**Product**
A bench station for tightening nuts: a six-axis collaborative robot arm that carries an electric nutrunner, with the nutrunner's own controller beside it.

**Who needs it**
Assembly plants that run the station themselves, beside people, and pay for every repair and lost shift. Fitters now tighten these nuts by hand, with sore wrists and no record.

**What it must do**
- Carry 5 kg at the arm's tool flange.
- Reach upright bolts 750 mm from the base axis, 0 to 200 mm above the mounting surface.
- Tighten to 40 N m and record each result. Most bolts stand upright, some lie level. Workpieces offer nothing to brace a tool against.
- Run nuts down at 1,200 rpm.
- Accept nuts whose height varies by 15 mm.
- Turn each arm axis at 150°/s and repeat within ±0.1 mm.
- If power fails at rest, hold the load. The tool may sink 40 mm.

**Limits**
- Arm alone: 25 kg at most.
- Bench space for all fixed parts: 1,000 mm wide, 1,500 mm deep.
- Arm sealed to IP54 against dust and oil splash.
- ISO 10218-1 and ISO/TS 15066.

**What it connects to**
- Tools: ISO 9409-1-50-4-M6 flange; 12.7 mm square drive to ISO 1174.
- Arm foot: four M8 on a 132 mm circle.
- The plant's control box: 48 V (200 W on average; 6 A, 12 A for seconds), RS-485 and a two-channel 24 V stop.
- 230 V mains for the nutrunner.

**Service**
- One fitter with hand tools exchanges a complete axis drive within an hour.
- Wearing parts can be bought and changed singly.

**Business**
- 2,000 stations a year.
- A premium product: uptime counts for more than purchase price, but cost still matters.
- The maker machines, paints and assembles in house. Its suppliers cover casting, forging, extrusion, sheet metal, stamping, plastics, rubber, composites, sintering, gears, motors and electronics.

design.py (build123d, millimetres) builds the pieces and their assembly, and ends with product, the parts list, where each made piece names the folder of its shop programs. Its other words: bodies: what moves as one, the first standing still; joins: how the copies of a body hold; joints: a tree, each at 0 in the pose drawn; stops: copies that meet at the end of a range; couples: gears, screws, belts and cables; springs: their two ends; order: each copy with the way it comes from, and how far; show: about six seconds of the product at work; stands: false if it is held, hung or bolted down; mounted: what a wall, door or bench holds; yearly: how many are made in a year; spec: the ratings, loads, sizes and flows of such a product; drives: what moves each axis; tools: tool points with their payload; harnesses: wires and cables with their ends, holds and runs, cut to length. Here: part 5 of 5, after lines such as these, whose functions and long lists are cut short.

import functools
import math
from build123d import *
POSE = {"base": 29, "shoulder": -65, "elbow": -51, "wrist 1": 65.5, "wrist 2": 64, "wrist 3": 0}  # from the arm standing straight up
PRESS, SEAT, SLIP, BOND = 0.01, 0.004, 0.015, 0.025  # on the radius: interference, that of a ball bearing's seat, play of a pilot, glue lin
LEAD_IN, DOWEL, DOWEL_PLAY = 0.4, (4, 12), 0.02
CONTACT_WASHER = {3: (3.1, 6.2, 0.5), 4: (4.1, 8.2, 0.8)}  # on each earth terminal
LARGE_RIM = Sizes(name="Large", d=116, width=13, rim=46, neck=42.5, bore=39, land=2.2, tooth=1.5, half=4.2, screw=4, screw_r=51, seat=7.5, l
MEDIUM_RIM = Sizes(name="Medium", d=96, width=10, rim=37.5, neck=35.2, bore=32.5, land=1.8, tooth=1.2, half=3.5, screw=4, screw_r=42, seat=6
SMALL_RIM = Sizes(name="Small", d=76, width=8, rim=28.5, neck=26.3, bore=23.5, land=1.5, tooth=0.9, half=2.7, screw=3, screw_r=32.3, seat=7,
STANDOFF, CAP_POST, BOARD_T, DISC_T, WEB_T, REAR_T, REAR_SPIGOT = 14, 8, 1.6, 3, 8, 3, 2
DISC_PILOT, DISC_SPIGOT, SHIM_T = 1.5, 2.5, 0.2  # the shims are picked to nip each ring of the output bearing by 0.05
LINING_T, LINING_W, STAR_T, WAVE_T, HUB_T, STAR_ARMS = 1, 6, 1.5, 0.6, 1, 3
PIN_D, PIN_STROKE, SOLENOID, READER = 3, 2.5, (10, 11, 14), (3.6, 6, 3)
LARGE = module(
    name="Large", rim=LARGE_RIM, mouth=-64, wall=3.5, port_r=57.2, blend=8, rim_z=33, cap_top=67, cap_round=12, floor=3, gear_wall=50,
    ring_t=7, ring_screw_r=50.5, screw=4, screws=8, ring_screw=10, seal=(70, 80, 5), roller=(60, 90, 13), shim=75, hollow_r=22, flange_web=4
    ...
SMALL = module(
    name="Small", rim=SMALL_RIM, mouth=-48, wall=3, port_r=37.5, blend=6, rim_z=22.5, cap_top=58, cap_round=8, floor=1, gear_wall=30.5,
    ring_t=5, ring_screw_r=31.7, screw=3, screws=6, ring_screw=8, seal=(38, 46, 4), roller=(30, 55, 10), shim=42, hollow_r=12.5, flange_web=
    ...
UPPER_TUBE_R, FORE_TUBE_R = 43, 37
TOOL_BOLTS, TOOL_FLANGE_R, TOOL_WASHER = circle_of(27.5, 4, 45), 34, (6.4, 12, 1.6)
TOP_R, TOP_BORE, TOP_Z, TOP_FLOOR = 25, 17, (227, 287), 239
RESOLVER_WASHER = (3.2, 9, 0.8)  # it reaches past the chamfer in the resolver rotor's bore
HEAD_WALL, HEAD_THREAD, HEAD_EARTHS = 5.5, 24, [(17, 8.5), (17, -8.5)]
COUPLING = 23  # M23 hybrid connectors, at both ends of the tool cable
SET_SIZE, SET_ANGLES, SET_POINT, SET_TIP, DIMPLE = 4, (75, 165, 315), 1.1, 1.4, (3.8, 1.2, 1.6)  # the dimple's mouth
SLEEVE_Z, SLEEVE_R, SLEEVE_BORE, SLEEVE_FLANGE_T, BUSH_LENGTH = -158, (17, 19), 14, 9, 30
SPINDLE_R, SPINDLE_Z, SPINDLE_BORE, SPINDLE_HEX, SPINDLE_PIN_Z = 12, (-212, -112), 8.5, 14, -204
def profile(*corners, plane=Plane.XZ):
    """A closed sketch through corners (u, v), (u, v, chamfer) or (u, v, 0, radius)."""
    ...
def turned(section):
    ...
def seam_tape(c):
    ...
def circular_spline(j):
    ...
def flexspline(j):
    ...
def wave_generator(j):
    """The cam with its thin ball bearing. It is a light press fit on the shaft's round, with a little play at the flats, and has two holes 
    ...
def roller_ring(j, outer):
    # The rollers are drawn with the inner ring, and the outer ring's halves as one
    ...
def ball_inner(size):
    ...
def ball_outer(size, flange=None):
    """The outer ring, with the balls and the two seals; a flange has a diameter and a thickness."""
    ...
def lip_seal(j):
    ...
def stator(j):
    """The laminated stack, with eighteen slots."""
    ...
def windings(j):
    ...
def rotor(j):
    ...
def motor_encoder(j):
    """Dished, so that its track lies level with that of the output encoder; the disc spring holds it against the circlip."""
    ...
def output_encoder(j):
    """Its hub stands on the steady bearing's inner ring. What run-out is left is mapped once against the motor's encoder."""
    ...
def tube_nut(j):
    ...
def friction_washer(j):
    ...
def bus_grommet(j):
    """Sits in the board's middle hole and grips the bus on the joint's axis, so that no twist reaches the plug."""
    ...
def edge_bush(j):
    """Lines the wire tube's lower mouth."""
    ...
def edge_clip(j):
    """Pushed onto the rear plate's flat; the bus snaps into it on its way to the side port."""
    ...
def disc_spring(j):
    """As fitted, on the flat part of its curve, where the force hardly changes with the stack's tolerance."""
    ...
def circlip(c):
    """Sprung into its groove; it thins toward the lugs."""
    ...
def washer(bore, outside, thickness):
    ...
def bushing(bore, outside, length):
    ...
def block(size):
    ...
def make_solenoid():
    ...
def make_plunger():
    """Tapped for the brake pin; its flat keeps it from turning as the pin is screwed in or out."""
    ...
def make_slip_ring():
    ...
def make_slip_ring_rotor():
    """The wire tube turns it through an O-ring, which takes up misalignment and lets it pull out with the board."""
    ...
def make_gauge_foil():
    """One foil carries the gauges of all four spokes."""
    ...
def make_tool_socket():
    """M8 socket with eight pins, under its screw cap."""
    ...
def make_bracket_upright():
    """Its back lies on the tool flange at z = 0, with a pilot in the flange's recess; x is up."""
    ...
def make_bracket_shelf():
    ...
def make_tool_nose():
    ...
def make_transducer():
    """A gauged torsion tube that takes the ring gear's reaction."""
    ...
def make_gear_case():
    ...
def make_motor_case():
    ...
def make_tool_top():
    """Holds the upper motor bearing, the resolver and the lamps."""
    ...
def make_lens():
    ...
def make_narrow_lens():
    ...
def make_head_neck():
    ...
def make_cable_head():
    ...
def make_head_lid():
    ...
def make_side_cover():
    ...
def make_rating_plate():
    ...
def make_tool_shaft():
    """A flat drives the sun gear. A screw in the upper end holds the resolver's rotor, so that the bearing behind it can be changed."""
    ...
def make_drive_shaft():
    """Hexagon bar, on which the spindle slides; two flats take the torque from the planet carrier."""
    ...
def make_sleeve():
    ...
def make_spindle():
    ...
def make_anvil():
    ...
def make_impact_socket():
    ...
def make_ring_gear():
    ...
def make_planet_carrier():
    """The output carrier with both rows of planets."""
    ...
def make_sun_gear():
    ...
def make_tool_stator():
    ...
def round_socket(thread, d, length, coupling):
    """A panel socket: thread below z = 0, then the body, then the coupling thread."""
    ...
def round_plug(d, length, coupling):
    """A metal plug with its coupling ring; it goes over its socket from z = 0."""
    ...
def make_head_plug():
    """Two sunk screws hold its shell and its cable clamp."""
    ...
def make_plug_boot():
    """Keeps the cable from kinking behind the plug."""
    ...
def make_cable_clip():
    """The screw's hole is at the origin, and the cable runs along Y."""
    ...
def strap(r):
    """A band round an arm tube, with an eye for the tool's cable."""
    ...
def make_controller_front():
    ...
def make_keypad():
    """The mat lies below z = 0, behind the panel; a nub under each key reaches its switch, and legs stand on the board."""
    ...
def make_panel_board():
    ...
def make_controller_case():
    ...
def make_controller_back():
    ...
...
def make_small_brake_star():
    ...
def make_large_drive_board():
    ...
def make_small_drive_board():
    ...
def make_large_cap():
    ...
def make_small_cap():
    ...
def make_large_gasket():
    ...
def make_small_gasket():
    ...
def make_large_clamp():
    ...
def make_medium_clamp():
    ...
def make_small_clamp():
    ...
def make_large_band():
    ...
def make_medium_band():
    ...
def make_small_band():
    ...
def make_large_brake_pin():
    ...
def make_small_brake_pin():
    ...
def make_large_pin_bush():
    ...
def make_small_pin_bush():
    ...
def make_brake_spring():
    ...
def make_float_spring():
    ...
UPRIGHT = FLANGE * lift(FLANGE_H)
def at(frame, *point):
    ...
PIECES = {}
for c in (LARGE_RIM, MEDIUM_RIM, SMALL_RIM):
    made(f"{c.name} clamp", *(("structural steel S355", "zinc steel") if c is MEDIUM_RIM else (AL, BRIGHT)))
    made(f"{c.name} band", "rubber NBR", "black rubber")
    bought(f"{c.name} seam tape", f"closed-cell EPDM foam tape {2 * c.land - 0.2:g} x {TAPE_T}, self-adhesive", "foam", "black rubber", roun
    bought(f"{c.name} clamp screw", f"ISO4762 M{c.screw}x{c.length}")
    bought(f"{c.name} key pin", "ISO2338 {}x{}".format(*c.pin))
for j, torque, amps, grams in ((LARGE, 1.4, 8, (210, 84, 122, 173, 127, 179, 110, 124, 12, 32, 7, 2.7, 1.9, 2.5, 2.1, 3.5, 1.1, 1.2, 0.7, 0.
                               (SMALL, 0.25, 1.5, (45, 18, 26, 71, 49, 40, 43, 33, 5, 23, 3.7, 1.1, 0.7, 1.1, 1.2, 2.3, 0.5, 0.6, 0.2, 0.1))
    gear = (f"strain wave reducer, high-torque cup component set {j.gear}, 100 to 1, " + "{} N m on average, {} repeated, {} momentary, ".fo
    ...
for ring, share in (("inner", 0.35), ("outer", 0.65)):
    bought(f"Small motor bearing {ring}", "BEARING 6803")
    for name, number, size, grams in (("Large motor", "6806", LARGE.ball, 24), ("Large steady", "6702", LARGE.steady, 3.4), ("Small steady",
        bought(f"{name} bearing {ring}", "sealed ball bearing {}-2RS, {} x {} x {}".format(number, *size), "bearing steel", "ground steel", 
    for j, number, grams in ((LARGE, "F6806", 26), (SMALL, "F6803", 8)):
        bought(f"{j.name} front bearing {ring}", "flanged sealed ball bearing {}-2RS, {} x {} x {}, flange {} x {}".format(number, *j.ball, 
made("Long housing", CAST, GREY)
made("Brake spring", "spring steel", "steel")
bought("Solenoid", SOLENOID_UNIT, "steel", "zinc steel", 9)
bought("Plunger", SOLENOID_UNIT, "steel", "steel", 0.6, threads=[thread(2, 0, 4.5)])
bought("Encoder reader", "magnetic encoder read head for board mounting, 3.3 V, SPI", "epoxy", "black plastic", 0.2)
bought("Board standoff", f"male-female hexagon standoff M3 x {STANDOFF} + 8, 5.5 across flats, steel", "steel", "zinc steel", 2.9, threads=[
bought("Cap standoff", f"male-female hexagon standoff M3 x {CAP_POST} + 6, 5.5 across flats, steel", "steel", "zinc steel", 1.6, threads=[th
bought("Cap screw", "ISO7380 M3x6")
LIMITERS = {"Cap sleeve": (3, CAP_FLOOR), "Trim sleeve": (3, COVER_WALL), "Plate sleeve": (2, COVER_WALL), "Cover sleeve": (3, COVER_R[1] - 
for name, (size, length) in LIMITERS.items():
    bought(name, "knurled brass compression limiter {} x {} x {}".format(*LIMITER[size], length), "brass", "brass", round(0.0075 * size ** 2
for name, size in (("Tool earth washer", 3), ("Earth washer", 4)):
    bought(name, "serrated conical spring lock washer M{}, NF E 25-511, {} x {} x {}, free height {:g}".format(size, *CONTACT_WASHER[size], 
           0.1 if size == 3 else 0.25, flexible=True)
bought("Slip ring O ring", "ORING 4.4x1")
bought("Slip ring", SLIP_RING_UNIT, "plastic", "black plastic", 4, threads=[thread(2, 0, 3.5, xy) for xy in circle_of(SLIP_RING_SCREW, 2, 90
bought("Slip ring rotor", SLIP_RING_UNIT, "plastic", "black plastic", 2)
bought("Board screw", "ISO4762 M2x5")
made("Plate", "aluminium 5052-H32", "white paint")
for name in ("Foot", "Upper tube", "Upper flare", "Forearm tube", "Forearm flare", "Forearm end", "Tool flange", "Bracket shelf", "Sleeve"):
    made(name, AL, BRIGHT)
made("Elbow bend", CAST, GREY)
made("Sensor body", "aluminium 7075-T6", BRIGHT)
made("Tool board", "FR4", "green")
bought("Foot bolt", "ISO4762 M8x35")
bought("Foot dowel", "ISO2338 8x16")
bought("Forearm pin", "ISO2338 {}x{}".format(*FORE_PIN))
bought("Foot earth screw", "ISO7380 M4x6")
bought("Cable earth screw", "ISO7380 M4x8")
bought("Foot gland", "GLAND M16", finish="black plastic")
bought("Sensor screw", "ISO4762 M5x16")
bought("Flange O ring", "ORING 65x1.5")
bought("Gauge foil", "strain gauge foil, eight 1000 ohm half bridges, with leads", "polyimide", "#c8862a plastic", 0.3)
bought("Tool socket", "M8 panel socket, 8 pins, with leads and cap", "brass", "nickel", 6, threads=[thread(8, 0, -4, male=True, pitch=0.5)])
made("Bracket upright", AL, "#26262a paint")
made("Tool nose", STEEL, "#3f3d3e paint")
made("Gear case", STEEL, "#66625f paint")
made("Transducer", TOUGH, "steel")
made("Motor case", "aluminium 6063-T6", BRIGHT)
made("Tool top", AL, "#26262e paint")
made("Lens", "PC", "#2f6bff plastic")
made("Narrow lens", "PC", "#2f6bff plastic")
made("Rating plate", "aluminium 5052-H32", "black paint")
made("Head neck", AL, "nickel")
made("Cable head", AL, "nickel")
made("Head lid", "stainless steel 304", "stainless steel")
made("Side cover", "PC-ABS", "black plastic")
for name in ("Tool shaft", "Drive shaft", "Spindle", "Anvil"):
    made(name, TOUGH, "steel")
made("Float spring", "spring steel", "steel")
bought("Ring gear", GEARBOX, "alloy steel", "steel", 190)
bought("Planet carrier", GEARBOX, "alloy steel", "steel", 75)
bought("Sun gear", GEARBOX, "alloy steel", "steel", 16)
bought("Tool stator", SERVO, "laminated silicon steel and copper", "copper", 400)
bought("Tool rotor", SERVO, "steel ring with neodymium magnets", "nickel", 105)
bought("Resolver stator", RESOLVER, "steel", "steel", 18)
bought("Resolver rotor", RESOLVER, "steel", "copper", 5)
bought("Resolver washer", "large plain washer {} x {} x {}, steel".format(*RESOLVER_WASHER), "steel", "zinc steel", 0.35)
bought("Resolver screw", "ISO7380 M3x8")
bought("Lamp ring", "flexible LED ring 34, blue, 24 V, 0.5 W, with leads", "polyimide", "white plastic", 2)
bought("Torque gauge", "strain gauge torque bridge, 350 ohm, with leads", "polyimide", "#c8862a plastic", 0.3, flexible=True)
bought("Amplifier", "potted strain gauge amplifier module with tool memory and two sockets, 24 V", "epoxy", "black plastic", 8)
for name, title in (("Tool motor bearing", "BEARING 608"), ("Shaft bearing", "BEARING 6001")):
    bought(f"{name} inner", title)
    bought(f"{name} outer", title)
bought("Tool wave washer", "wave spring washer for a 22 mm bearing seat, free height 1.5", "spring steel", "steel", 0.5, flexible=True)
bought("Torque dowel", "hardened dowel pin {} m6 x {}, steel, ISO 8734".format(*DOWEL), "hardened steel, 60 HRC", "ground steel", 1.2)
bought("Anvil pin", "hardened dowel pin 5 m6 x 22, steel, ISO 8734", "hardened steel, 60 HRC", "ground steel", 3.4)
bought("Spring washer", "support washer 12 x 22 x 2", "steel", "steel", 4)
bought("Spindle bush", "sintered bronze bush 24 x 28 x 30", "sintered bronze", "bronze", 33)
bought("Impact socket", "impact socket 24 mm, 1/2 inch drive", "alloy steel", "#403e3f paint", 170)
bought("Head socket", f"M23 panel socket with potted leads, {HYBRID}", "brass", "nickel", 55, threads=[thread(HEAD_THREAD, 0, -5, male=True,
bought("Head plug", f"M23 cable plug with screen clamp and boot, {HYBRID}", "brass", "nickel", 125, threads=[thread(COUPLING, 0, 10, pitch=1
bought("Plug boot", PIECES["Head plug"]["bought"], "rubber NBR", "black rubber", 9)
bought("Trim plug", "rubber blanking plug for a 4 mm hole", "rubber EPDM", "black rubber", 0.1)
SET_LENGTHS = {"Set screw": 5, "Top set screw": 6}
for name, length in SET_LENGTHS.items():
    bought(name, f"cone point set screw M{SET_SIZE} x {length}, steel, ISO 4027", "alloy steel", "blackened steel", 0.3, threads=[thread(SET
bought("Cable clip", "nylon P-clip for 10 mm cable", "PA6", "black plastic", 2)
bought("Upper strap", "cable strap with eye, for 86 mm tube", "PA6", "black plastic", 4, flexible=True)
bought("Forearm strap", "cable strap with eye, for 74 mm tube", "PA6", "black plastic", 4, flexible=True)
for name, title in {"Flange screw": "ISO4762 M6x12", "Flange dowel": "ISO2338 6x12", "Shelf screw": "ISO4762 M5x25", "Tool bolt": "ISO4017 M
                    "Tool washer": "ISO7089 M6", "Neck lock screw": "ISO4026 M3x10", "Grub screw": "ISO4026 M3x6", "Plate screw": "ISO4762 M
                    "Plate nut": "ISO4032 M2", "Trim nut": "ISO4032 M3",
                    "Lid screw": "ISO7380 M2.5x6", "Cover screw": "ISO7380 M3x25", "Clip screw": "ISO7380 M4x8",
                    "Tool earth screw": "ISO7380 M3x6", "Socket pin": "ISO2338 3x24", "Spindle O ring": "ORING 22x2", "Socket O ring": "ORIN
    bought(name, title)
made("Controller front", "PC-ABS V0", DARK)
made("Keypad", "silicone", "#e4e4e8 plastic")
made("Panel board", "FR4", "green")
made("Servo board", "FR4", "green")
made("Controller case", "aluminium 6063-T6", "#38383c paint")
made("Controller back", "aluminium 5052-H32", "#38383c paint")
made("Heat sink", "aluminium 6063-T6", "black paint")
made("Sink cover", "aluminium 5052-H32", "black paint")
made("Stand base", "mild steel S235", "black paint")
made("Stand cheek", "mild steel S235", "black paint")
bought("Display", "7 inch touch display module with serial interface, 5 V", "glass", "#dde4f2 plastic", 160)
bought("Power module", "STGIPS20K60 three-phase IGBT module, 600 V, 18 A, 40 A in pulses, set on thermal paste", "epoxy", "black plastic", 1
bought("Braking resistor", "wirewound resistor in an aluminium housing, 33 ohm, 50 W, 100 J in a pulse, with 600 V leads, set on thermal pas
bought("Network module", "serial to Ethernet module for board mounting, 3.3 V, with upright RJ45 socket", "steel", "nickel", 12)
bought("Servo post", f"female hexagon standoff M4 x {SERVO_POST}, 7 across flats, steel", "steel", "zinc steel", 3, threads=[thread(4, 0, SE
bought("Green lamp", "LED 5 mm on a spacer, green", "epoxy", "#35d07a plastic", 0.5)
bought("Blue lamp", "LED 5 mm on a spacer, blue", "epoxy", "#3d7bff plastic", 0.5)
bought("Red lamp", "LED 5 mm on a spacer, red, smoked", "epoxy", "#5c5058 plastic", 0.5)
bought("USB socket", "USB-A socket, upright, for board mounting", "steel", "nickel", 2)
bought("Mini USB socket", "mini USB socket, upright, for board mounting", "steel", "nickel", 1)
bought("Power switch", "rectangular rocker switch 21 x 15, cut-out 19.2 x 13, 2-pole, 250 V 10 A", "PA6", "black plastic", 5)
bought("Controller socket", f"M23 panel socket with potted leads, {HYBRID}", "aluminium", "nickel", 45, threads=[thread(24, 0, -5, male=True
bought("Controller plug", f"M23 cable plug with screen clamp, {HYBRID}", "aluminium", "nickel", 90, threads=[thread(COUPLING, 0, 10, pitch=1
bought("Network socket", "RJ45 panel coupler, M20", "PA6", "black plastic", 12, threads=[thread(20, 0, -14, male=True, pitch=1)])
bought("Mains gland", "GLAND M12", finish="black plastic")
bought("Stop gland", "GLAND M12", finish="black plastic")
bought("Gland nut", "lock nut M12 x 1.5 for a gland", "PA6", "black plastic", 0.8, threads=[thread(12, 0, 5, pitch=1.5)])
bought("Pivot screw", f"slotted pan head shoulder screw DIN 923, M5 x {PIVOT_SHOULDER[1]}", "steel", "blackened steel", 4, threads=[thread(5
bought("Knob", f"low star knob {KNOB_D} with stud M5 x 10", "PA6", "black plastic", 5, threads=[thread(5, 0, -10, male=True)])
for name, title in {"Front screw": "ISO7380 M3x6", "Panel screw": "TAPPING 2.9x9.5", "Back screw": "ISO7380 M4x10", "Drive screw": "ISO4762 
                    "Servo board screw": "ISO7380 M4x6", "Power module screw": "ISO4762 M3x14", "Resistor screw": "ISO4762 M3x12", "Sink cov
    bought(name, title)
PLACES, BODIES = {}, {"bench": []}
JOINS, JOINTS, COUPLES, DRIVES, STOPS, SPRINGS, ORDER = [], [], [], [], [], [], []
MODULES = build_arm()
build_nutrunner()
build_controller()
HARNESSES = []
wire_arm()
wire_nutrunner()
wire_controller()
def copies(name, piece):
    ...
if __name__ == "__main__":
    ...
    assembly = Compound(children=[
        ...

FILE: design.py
        *copies("Gauge foil", make_gauge_foil()),  # Gauge foil
        *copies("Tool socket", make_tool_socket()),  # Tool socket
        *copies("Large clamp", make_large_clamp()),  # Large clamp
        *copies("Large band", make_large_band()),  # Large band
        *copies("Large seam tape", seam_tape(LARGE_RIM)),  # Large seam tape
        *copies("Large clamp screw", cap_screw(LARGE_RIM.screw, LARGE_RIM.length)),  # Large clamp screw
        *copies("Large key pin", dowel(*LARGE_RIM.pin)),  # Large key pin
        *copies("Medium clamp", make_medium_clamp()),  # Medium clamp
        *copies("Medium band", make_medium_band()),  # Medium band
        *copies("Medium seam tape", seam_tape(MEDIUM_RIM)),  # Medium seam tape
        *copies("Medium clamp screw", cap_screw(MEDIUM_RIM.screw, MEDIUM_RIM.length)),  # Medium clamp screw
        *copies("Medium key pin", dowel(*MEDIUM_RIM.pin)),  # Medium key pin
        *copies("Small clamp", make_small_clamp()),  # Small clamp
        *copies("Small band", make_small_band()),  # Small band
        *copies("Small seam tape", seam_tape(SMALL_RIM)),  # Small seam tape
        *copies("Small clamp screw", cap_screw(SMALL_RIM.screw, SMALL_RIM.length)),  # Small clamp screw
        *copies("Small key pin", dowel(*SMALL_RIM.pin)),  # Small key pin
        *copies("Large output flange", make_large_output_flange()),  # Large output flange
        *copies("Large seal track", make_large_seal_track()),  # Large seal track
        *copies("Large seal ring", make_large_seal_ring()),  # Large seal ring
        *copies("Large bearing disc", make_large_bearing_disc()),  # Large bearing disc
        *copies("Large motor shaft", make_large_motor_shaft()),  # Large motor shaft
        *copies("Large rear plate", make_large_rear_plate()),  # Large rear plate
        *copies("Large wire tube", make_large_wire_tube()),  # Large wire tube
        *copies("Large brake star", make_large_brake_star()),  # Large brake star
        *copies("Large drive board", make_large_drive_board()),  # Large drive board
        *copies("Large cap", make_large_cap()),  # Large cap
        *copies("Large gasket", make_large_gasket()),  # Large gasket
        *copies("Large circular spline", circular_spline(LARGE)),  # Large circular spline
        *copies("Large flexspline", flexspline(LARGE)),  # Large flexspline
        *copies("Large wave generator", wave_generator(LARGE)),  # Large wave generator
        *copies("Large stator", stator(LARGE)),  # Large stator
        *copies("Large windings", windings(LARGE)),  # Large windings
        *copies("Large rotor", rotor(LARGE)),  # Large rotor
        *copies("Large lip seal", lip_seal(LARGE)),  # Large lip seal
        *copies("Large disc spring", disc_spring(LARGE)),  # Large disc spring
        *copies("Large output bearing outer", roller_ring(LARGE, True)),  # Large output bearing outer
        *copies("Large output bearing inner", roller_ring(LARGE, False)),  # Large output bearing inner
        *copies("Large motor encoder ring", motor_encoder(LARGE)),  # Large motor encoder ring
        *copies("Large output encoder ring", output_encoder(LARGE)),  # Large output encoder ring
        *copies("Large front bearing inner", ball_inner(LARGE.ball)),  # Large front bearing inner
        *copies("Large front bearing outer", ball_outer(LARGE.ball, LARGE.ball_flange)),  # Large front bearing outer
        *copies("Large motor bearing inner", ball_inner(LARGE.ball)),  # Large motor bearing inner
        *copies("Large motor bearing outer", ball_outer(LARGE.ball)),  # Large motor bearing outer
        *copies("Large bearing wave washer", washer(LARGE.ball[1] - 4.4, LARGE.ball[1] - 0.4, WAVE_T)),  # Large bearing wave washer
        *copies("Large circlip", circlip(LARGE.clip)),  # Large circlip
        *copies("Large inner shim", washer(LARGE.roller[0] + 0.1, LARGE.shim - 0.2, SHIM_T)),  # Large inner shim
        *copies("Large outer shim", washer(LARGE.roller[1] - 10, LARGE.roller[1] - 0.2, SHIM_T)),  # Large outer shim
        *copies("Large friction washer", friction_washer(LARGE)),  # Large friction washer
        *copies("Large brake pin", make_large_brake_pin()),  # Large brake pin
        *copies("Large pin bush", make_large_pin_bush()),  # Large pin bush
        *copies("Large steady bearing inner", ball_inner(LARGE.steady)),  # Large steady bearing inner
        *copies("Large steady bearing outer", ball_outer(LARGE.steady)),  # Large steady bearing outer
        *copies("Large tube nut", tube_nut(LARGE)),  # Large tube nut
        *copies("Large bus grommet", bus_grommet(LARGE)),  # Large bus grommet
        *copies("Large edge bush", edge_bush(LARGE)),  # Large edge bush
        *copies("Large edge clip", edge_clip(LARGE)),  # Large edge clip
        *copies("Large cup dowel", spring_pin(LARGE)),  # Large cup dowel
        *copies("Large ring screw", cap_screw(LARGE.screw, LARGE.ring_screw)),  # Large ring screw
        *copies("Large spline screw", cap_screw(LARGE.screw, LARGE.spline_screw)),  # Large spline screw
        *copies("Large cup screw", cap_screw(*LARGE.cup_screw)),  # Large cup screw
        *copies("Small output flange", make_small_output_flange()),  # Small output flange
        *copies("Small seal track", make_small_seal_track()),  # Small seal track
        *copies("Small seal ring", make_small_seal_ring()),  # Small seal ring
        *copies("Small bearing disc", make_small_bearing_disc()),  # Small bearing disc
        *copies("Small motor shaft", make_small_motor_shaft()),  # Small motor shaft
        *copies("Small rear plate", make_small_rear_plate()),  # Small rear plate
        *copies("Small wire tube", make_small_wire_tube()),  # Small wire tube
        *copies("Small brake star", make_small_brake_star()),  # Small brake star
        *copies("Small drive board", make_small_drive_board()),  # Small drive board
        *copies("Small cap", make_small_cap()),  # Small cap
        *copies("Small gasket", make_small_gasket()),  # Small gasket
        *copies("Small circular spline", circular_spline(SMALL)),  # Small circular spline
        *copies("Small flexspline", flexspline(SMALL)),  # Small flexspline
        *copies("Small wave generator", wave_generator(SMALL)),  # Small wave generator
        *copies("Small stator", stator(SMALL)),  # Small stator
        *copies("Small windings", windings(SMALL)),  # Small windings
        *copies("Small rotor", rotor(SMALL)),  # Small rotor
        *copies("Small lip seal", lip_seal(SMALL)),  # Small lip seal
        *copies("Small disc spring", disc_spring(SMALL)),  # Small disc spring
        *copies("Small output bearing outer", roller_ring(SMALL, True)),  # Small output bearing outer
        *copies("Small output bearing inner", roller_ring(SMALL, False)),  # Small output bearing inner
        *copies("Small motor encoder ring", motor_encoder(SMALL)),  # Small motor encoder ring
        *copies("Small output encoder ring", output_encoder(SMALL)),  # Small output encoder ring
        *copies("Small front bearing inner", ball_inner(SMALL.ball)),  # Small front bearing inner
        *copies("Small front bearing outer", ball_outer(SMALL.ball, SMALL.ball_flange)),  # Small front bearing outer
        *copies("Small motor bearing inner", ball_inner(SMALL.ball)),  # Small motor bearing inner
        *copies("Small motor bearing outer", ball_outer(SMALL.ball)),  # Small motor bearing outer
        *copies("Small bearing wave washer", washer(SMALL.ball[1] - 4.4, SMALL.ball[1] - 0.4, WAVE_T)),  # Small bearing wave washer
        *copies("Small circlip", circlip(SMALL.clip)),  # Small circlip
        *copies("Small inner shim", washer(SMALL.roller[0] + 0.1, SMALL.shim - 0.2, SHIM_T)),  # Small inner shim
        *copies("Small outer shim", washer(SMALL.roller[1] - 10, SMALL.roller[1] - 0.2, SHIM_T)),  # Small outer shim
        *copies("Small friction washer", friction_washer(SMALL)),  # Small friction washer
        *copies("Small brake pin", make_small_brake_pin()),  # Small brake pin
        *copies("Small pin bush", make_small_pin_bush()),  # Small pin bush
        *copies("Small steady bearing inner", ball_inner(SMALL.steady)),  # Small steady bearing inner
        *copies("Small steady bearing outer", ball_outer(SMALL.steady)),  # Small steady bearing outer
        *copies("Small tube nut", tube_nut(SMALL)),  # Small tube nut
        *copies("Small bus grommet", bus_grommet(SMALL)),  # Small bus grommet
        *copies("Small edge bush", edge_bush(SMALL)),  # Small edge bush
        *copies("Small edge clip", edge_clip(SMALL)),  # Small edge clip
        *copies("Small cup dowel", spring_pin(SMALL)),  # Small cup dowel
        *copies("Small ring screw", cap_screw(SMALL.screw, SMALL.ring_screw)),  # Small ring screw
        *copies("Small spline screw", cap_screw(SMALL.screw, SMALL.spline_screw)),  # Small spline screw
        *copies("Small cup screw", cap_screw(*SMALL.cup_screw)),  # Small cup screw
        *copies("Brake spring", make_brake_spring()),  # Brake spring
        *copies("Solenoid", make_solenoid()),  # Solenoid
        *copies("Plunger", make_plunger()),  # Plunger

        *copies("Slip ring", make_slip_ring()),  # Slip ring
        *copies("Slip ring rotor", make_slip_ring_rotor()),  # Slip ring rotor
        *copies("Slip ring O ring", o_ring(4.4, 1)),  # Slip ring O ring
        *copies("Bracket upright", make_bracket_upright()),  # Bracket upright
        *copies("Bracket shelf", make_bracket_shelf()),  # Bracket shelf
        *copies("Tool nose", make_tool_nose()),  # Tool nose
        *copies("Gear case", make_gear_case()),  # Gear case
        *copies("Transducer", make_transducer()),  # Transducer
        *copies("Motor case", make_motor_case()),  # Motor case
        *copies("Tool top", make_tool_top()),  # Tool top
        *copies("Lens", make_lens()),  # Lens
        *copies("Narrow lens", make_narrow_lens()),  # Narrow lens
        *copies("Head neck", make_head_neck()),  # Head neck
        *copies("Cable head", make_cable_head()),  # Cable head
        *copies("Head lid", make_head_lid()),  # Head lid
        *copies("Side cover", make_side_cover()),  # Side cover
        *copies("Rating plate", make_rating_plate()),  # Rating plate
        *copies("Cover sleeve", limiter(*LIMITERS["Cover sleeve"])),  # Cover sleeve
        *copies("Plate sleeve", limiter(*LIMITERS["Plate sleeve"])),  # Plate sleeve
        *copies("Trim sleeve", limiter(*LIMITERS["Trim sleeve"])),  # Trim sleeve
        *copies("Plate screw", cap_screw(2, 5)),  # Plate screw
        *copies("Plate nut", nut(2, 4)),  # Plate nut
        *copies("Trim screw", cap_screw(3, 6)),  # Trim screw
        *copies("Trim nut", nut(3, 5.5)),  # Trim nut
        *copies("Trim plug", turned(profile((0, -3.5), (2.1, -3.5, 0.5), (2.1, 0), (3.5, 0), (3.5, 1, 0.5), (0, 1)))),  # Trim plug
        *copies("Tool shaft", make_tool_shaft()),  # Tool shaft
        *copies("Drive shaft", make_drive_shaft()),  # Drive shaft
        *copies("Sleeve", make_sleeve()),  # Sleeve
        *copies("Spindle", make_spindle()),  # Spindle
        *copies("Anvil", make_anvil()),  # Anvil
        *copies("Float spring", make_float_spring()),  # Float spring
        *copies("Ring gear", make_ring_gear()),  # Ring gear
        *copies("Planet carrier", make_planet_carrier()),  # Planet carrier
        *copies("Sun gear", make_sun_gear()),  # Sun gear
        *copies("Tool stator", make_tool_stator()),  # Tool stator
        *copies("Impact socket", make_impact_socket()),  # Impact socket
        *copies("Cable clip", make_cable_clip()),  # Cable clip
        *copies("Controller front", make_controller_front()),  # Controller front
        *copies("Keypad", make_keypad()),  # Keypad
        *copies("Panel board", make_panel_board()),  # Panel board
        *copies("Controller case", make_controller_case()),  # Controller case
        *copies("Controller back", make_controller_back()),  # Controller back
        *copies("Heat sink", make_heat_sink()),  # Heat sink
        *copies("Sink cover", make_sink_cover()),  # Sink cover
        *copies("Sink cover screw", button_screw(3, 6)),  # Sink cover screw
        *copies("Stand base", make_stand_base()),  # Stand base
        *copies("Stand cheek", make_stand_cheek()),  # Stand cheek
        *copies("Display", make_display()),  # Display
        *copies("Servo board", make_servo_board()),  # Servo board
        *copies("Servo post", make_servo_post()),  # Servo post
        *copies("Power module", make_power_module()),  # Power module
        *copies("Braking resistor", make_braking_resistor()),  # Braking resistor
        *copies("Network module", make_network_module()),  # Network module
        *copies("Power switch", make_power_switch()),  # Power switch
        *copies("Knob", make_knob()),  # Knob
        *copies("Encoder reader", block(READER)),  # Encoder reader
        *copies("Board standoff", standoff(STANDOFF, 8)),  # Board standoff
        *copies("Cap standoff", standoff(CAP_POST, 6)),  # Cap standoff
        *copies("Foot gland", gland(16)),  # Foot gland
        *copies("Mains gland", gland(12)),  # Mains gland
        *copies("Stop gland", gland(12)),  # Stop gland
        *copies("Tool rotor", bushing(16, 24, 56)),  # Tool rotor
        *copies("Resolver stator", bushing(11.6, 20.4, 13)),  # Resolver stator
        *copies("Resolver rotor", bushing(6, 11, 11)),  # Resolver rotor
        *copies("Resolver washer", washer(*RESOLVER_WASHER)),  # Resolver washer
        *copies("Resolver screw", button_screw(3, 8)),  # Resolver screw
        *copies("Lamp ring", washer(2 * TOP_BORE - 1.6, 2 * TOP_BORE - 0.02, 8)),  # Lamp ring
        *copies("Torque gauge", washer(18.04, 18.8, 10)),  # Torque gauge
        *copies("Amplifier", block((16, 30, 8))),  # Amplifier
        *copies("Tool motor bearing inner", ball_inner((8, 22, 7))),  # Tool motor bearing inner
        *copies("Tool motor bearing outer", ball_outer((8, 22, 7))),  # Tool motor bearing outer
        *copies("Shaft bearing inner", ball_inner((12, 28, 8))),  # Shaft bearing inner
        *copies("Shaft bearing outer", ball_outer((12, 28, 8))),  # Shaft bearing outer
        *copies("Spring washer", bushing(12.1, 22, 2)),  # Spring washer
        *copies("Spindle bush", bushing(2 * SPINDLE_R, 2 * (SLEEVE_BORE + 3 * PRESS), BUSH_LENGTH)),  # Spindle bush
        *copies("Tool wave washer", washer(17.6, 21.6, WAVE_T)),  # Tool wave washer
        *copies("Torque dowel", dowel(*DOWEL)),  # Torque dowel
        *copies("Anvil pin", dowel(5, 22)),  # Anvil pin
        *copies("Head socket", round_socket(HEAD_THREAD, 27, 12, COUPLING)),  # Head socket
        *copies("Head plug", make_head_plug()),  # Head plug
        *copies("Plug boot", make_plug_boot()),  # Plug boot
        *copies("Controller socket", round_socket(24, 36, 10, COUPLING)),  # Controller socket
        *copies("Controller plug", round_plug(33, 48, COUPLING)),  # Controller plug
        *copies("Network socket", turned(profile((0, -14), (10, -14), (10, 0), (11, 0), (11, 2), (0, 2)))),  # Network socket
        *copies("Upper strap", strap(UPPER_TUBE_R)),  # Upper strap
        *copies("Forearm strap", strap(FORE_TUBE_R)),  # Forearm strap
        *copies("Green lamp", make_panel_lamp()),  # Green lamp
        *copies("Blue lamp", make_panel_lamp()),  # Blue lamp
        *copies("Red lamp", make_panel_lamp()),  # Red lamp
        *copies("USB socket", usb_socket((14.4, 7))),  # USB socket
        *copies("Mini USB socket", usb_socket((8, 4.2))),  # Mini USB socket
        *copies("Earth washer", washer(*CONTACT_WASHER[4])),  # Earth washer
        *copies("Earth nut", nut(4, 7)),  # Earth nut
        *copies("Foot dowel", dowel(8, 16)),  # Foot dowel
        *copies("Foot bolt", cap_screw(8, 35)),  # Foot bolt
        *copies("Foot earth screw", button_screw(4, 6)),  # Foot earth screw
        *copies("Cable earth screw", button_screw(4, 8)),  # Cable earth screw
        *copies("Board screw", cap_screw(2, 5)),  # Board screw
        *copies("Flange O ring", o_ring(65, 1.5)),  # Flange O ring
        *copies("Sensor screw", cap_screw(5, 16)),  # Sensor screw
        *copies("Cap sleeve", limiter(*LIMITERS["Cap sleeve"])),  # Cap sleeve
        *copies("Cap screw", button_screw(3, 6)),  # Cap screw
        *copies("Flange dowel", dowel(6, 12)),  # Flange dowel
        *copies("Flange screw", cap_screw(6, 12)),  # Flange screw
        *copies("Transducer screw", cap_screw(4, 12)),  # Transducer screw
        *copies("Gear screw", cap_screw(3, 35)),  # Gear screw
        *copies("Set screw", set_screw(SET_SIZE, SET_LENGTHS["Set screw"], SET_TIP)),  # Set screw
        *copies("Top set screw", set_screw(SET_SIZE, SET_LENGTHS["Top set screw"], SET_TIP)),  # Top set screw
        *copies("Neck lock screw", set_screw(3, 10, 2.3)),  # Neck lock screw
        *copies("Grub screw", set_screw(3, 6, 2.3)),  # Grub screw
        *copies("Tool washer", washer(*TOOL_WASHER)),  # Tool washer
        *copies("Tool earth washer", washer(*CONTACT_WASHER[3])),  # Tool earth washer
        *copies("Tool earth screw", button_screw(3, 6)),  # Tool earth screw
        *copies("Cover screw", button_screw(3, 25)),  # Cover screw
        *copies("Lid screw", button_screw(2.5, 6)),  # Lid screw
        *copies("Spindle O ring", o_ring(22, 2)),  # Spindle O ring
        *copies("Tool bolt", hex_bolt(6, 35)),  # Tool bolt
        *copies("Socket pin", dowel(3, 24)),  # Socket pin
        *copies("Socket O ring", o_ring(24, 2.5)),  # Socket O ring
        *copies("Shelf screw", cap_screw(5, 25)),  # Shelf screw
        *copies("Clip screw", button_screw(4, 8)),  # Clip screw
        *copies("Panel screw", make_panel_screw()),  # Panel screw
        *copies("Earth screw", button_screw(4, 16)),  # Earth screw
        *copies("Drive screw", cap_screw(4, 16)),  # Drive screw
        *copies("Servo board screw", button_screw(4, 6)),  # Servo board screw
        *copies("Power module screw", cap_screw(3, 14)),  # Power module screw
        *copies("Resistor screw", cap_screw(3, 12)),  # Resistor screw
        *copies("Front screw", button_screw(3, 6)),  # Front screw
        *copies("Gland nut", make_gland_nut()),  # Gland nut
        *copies("Back screw", button_screw(4, 10)),  # Back screw
        *copies("Stand bolt", button_screw(5, 8)),  # Stand bolt
        *copies("Pivot screw", make_pivot_screw()),  # Pivot screw
    ])

AXES = list(POSE)


def move(seconds, *angles, **more):
    return {"move": {**dict(zip(AXES, angles)), **more}, "seconds": seconds}


def tighten(over, down):
    """The arm sets the socket down against its spring, runs the nut in, pulses it tight and lifts off."""
    pulses = [move(0.1, spindle=angle) for angle in (732, 740, 745, 748, 750)]
    return [move(1.4, *over, float=15), move(0.7, *down), {**move(1.2, spindle=720), "steady": True}, *pulses, move(0.7, *over), move(0.5, spindle=0, float=0)]


LIFTED = (0, 5, 0, 3.5, 0, 0)
SHOW = [move(0.8, *LIFTED), move(1.6, 8, 40, -46, -2, 13, 20), *tighten((-19.2, 23.5, -36.1, -14.1, -39.2, 0), (-19.2, 15.6, -37, -22.9, -39.2, 0)),
        *tighten((22.4, 39.6, -65.8, -27.7, 12.4, 0), (22.4, 28.4, -66.8, -39.9, 12.4, 0)), move(1.6, *LIFTED), move(0.8, 0, 0, 0, 0, 0, 0)]

product = {
    "name": "Six-axis collaborative arm with nutrunner and tightening controller",
    "yearly": 2000,
    "stands": False,
    "mounted": ["Plate-1", "Stand base-1"],  # both are bolted to the bench
    "pieces": PIECES,
    "bodies": BODIES,
    "joins": JOINS,
    "joints": JOINTS,
    "couples": COUPLES,
    "drives": DRIVES,
    "stops": STOPS,
    "springs": SPRINGS,
    "order": ORDER,
    "harnesses": HARNESSES,
    "tools": [{"on": "Tool flange-1", "at": at(UPRIGHT, 0, 0, 0), "payload_kg": 5}],  # the arm's rating, of which nutrunner and bracket already take 4.3 kg
    "show": SHOW,
    # Volts and watts are the arm's; the tightening controller has its own 230 V cord
    "spec": {"grams": 61100, "volts": 48, "watts": 200, "mates": [["Tool flange-1", "PCD 50"], ["Foot-1", "PCD 132"]]},
}
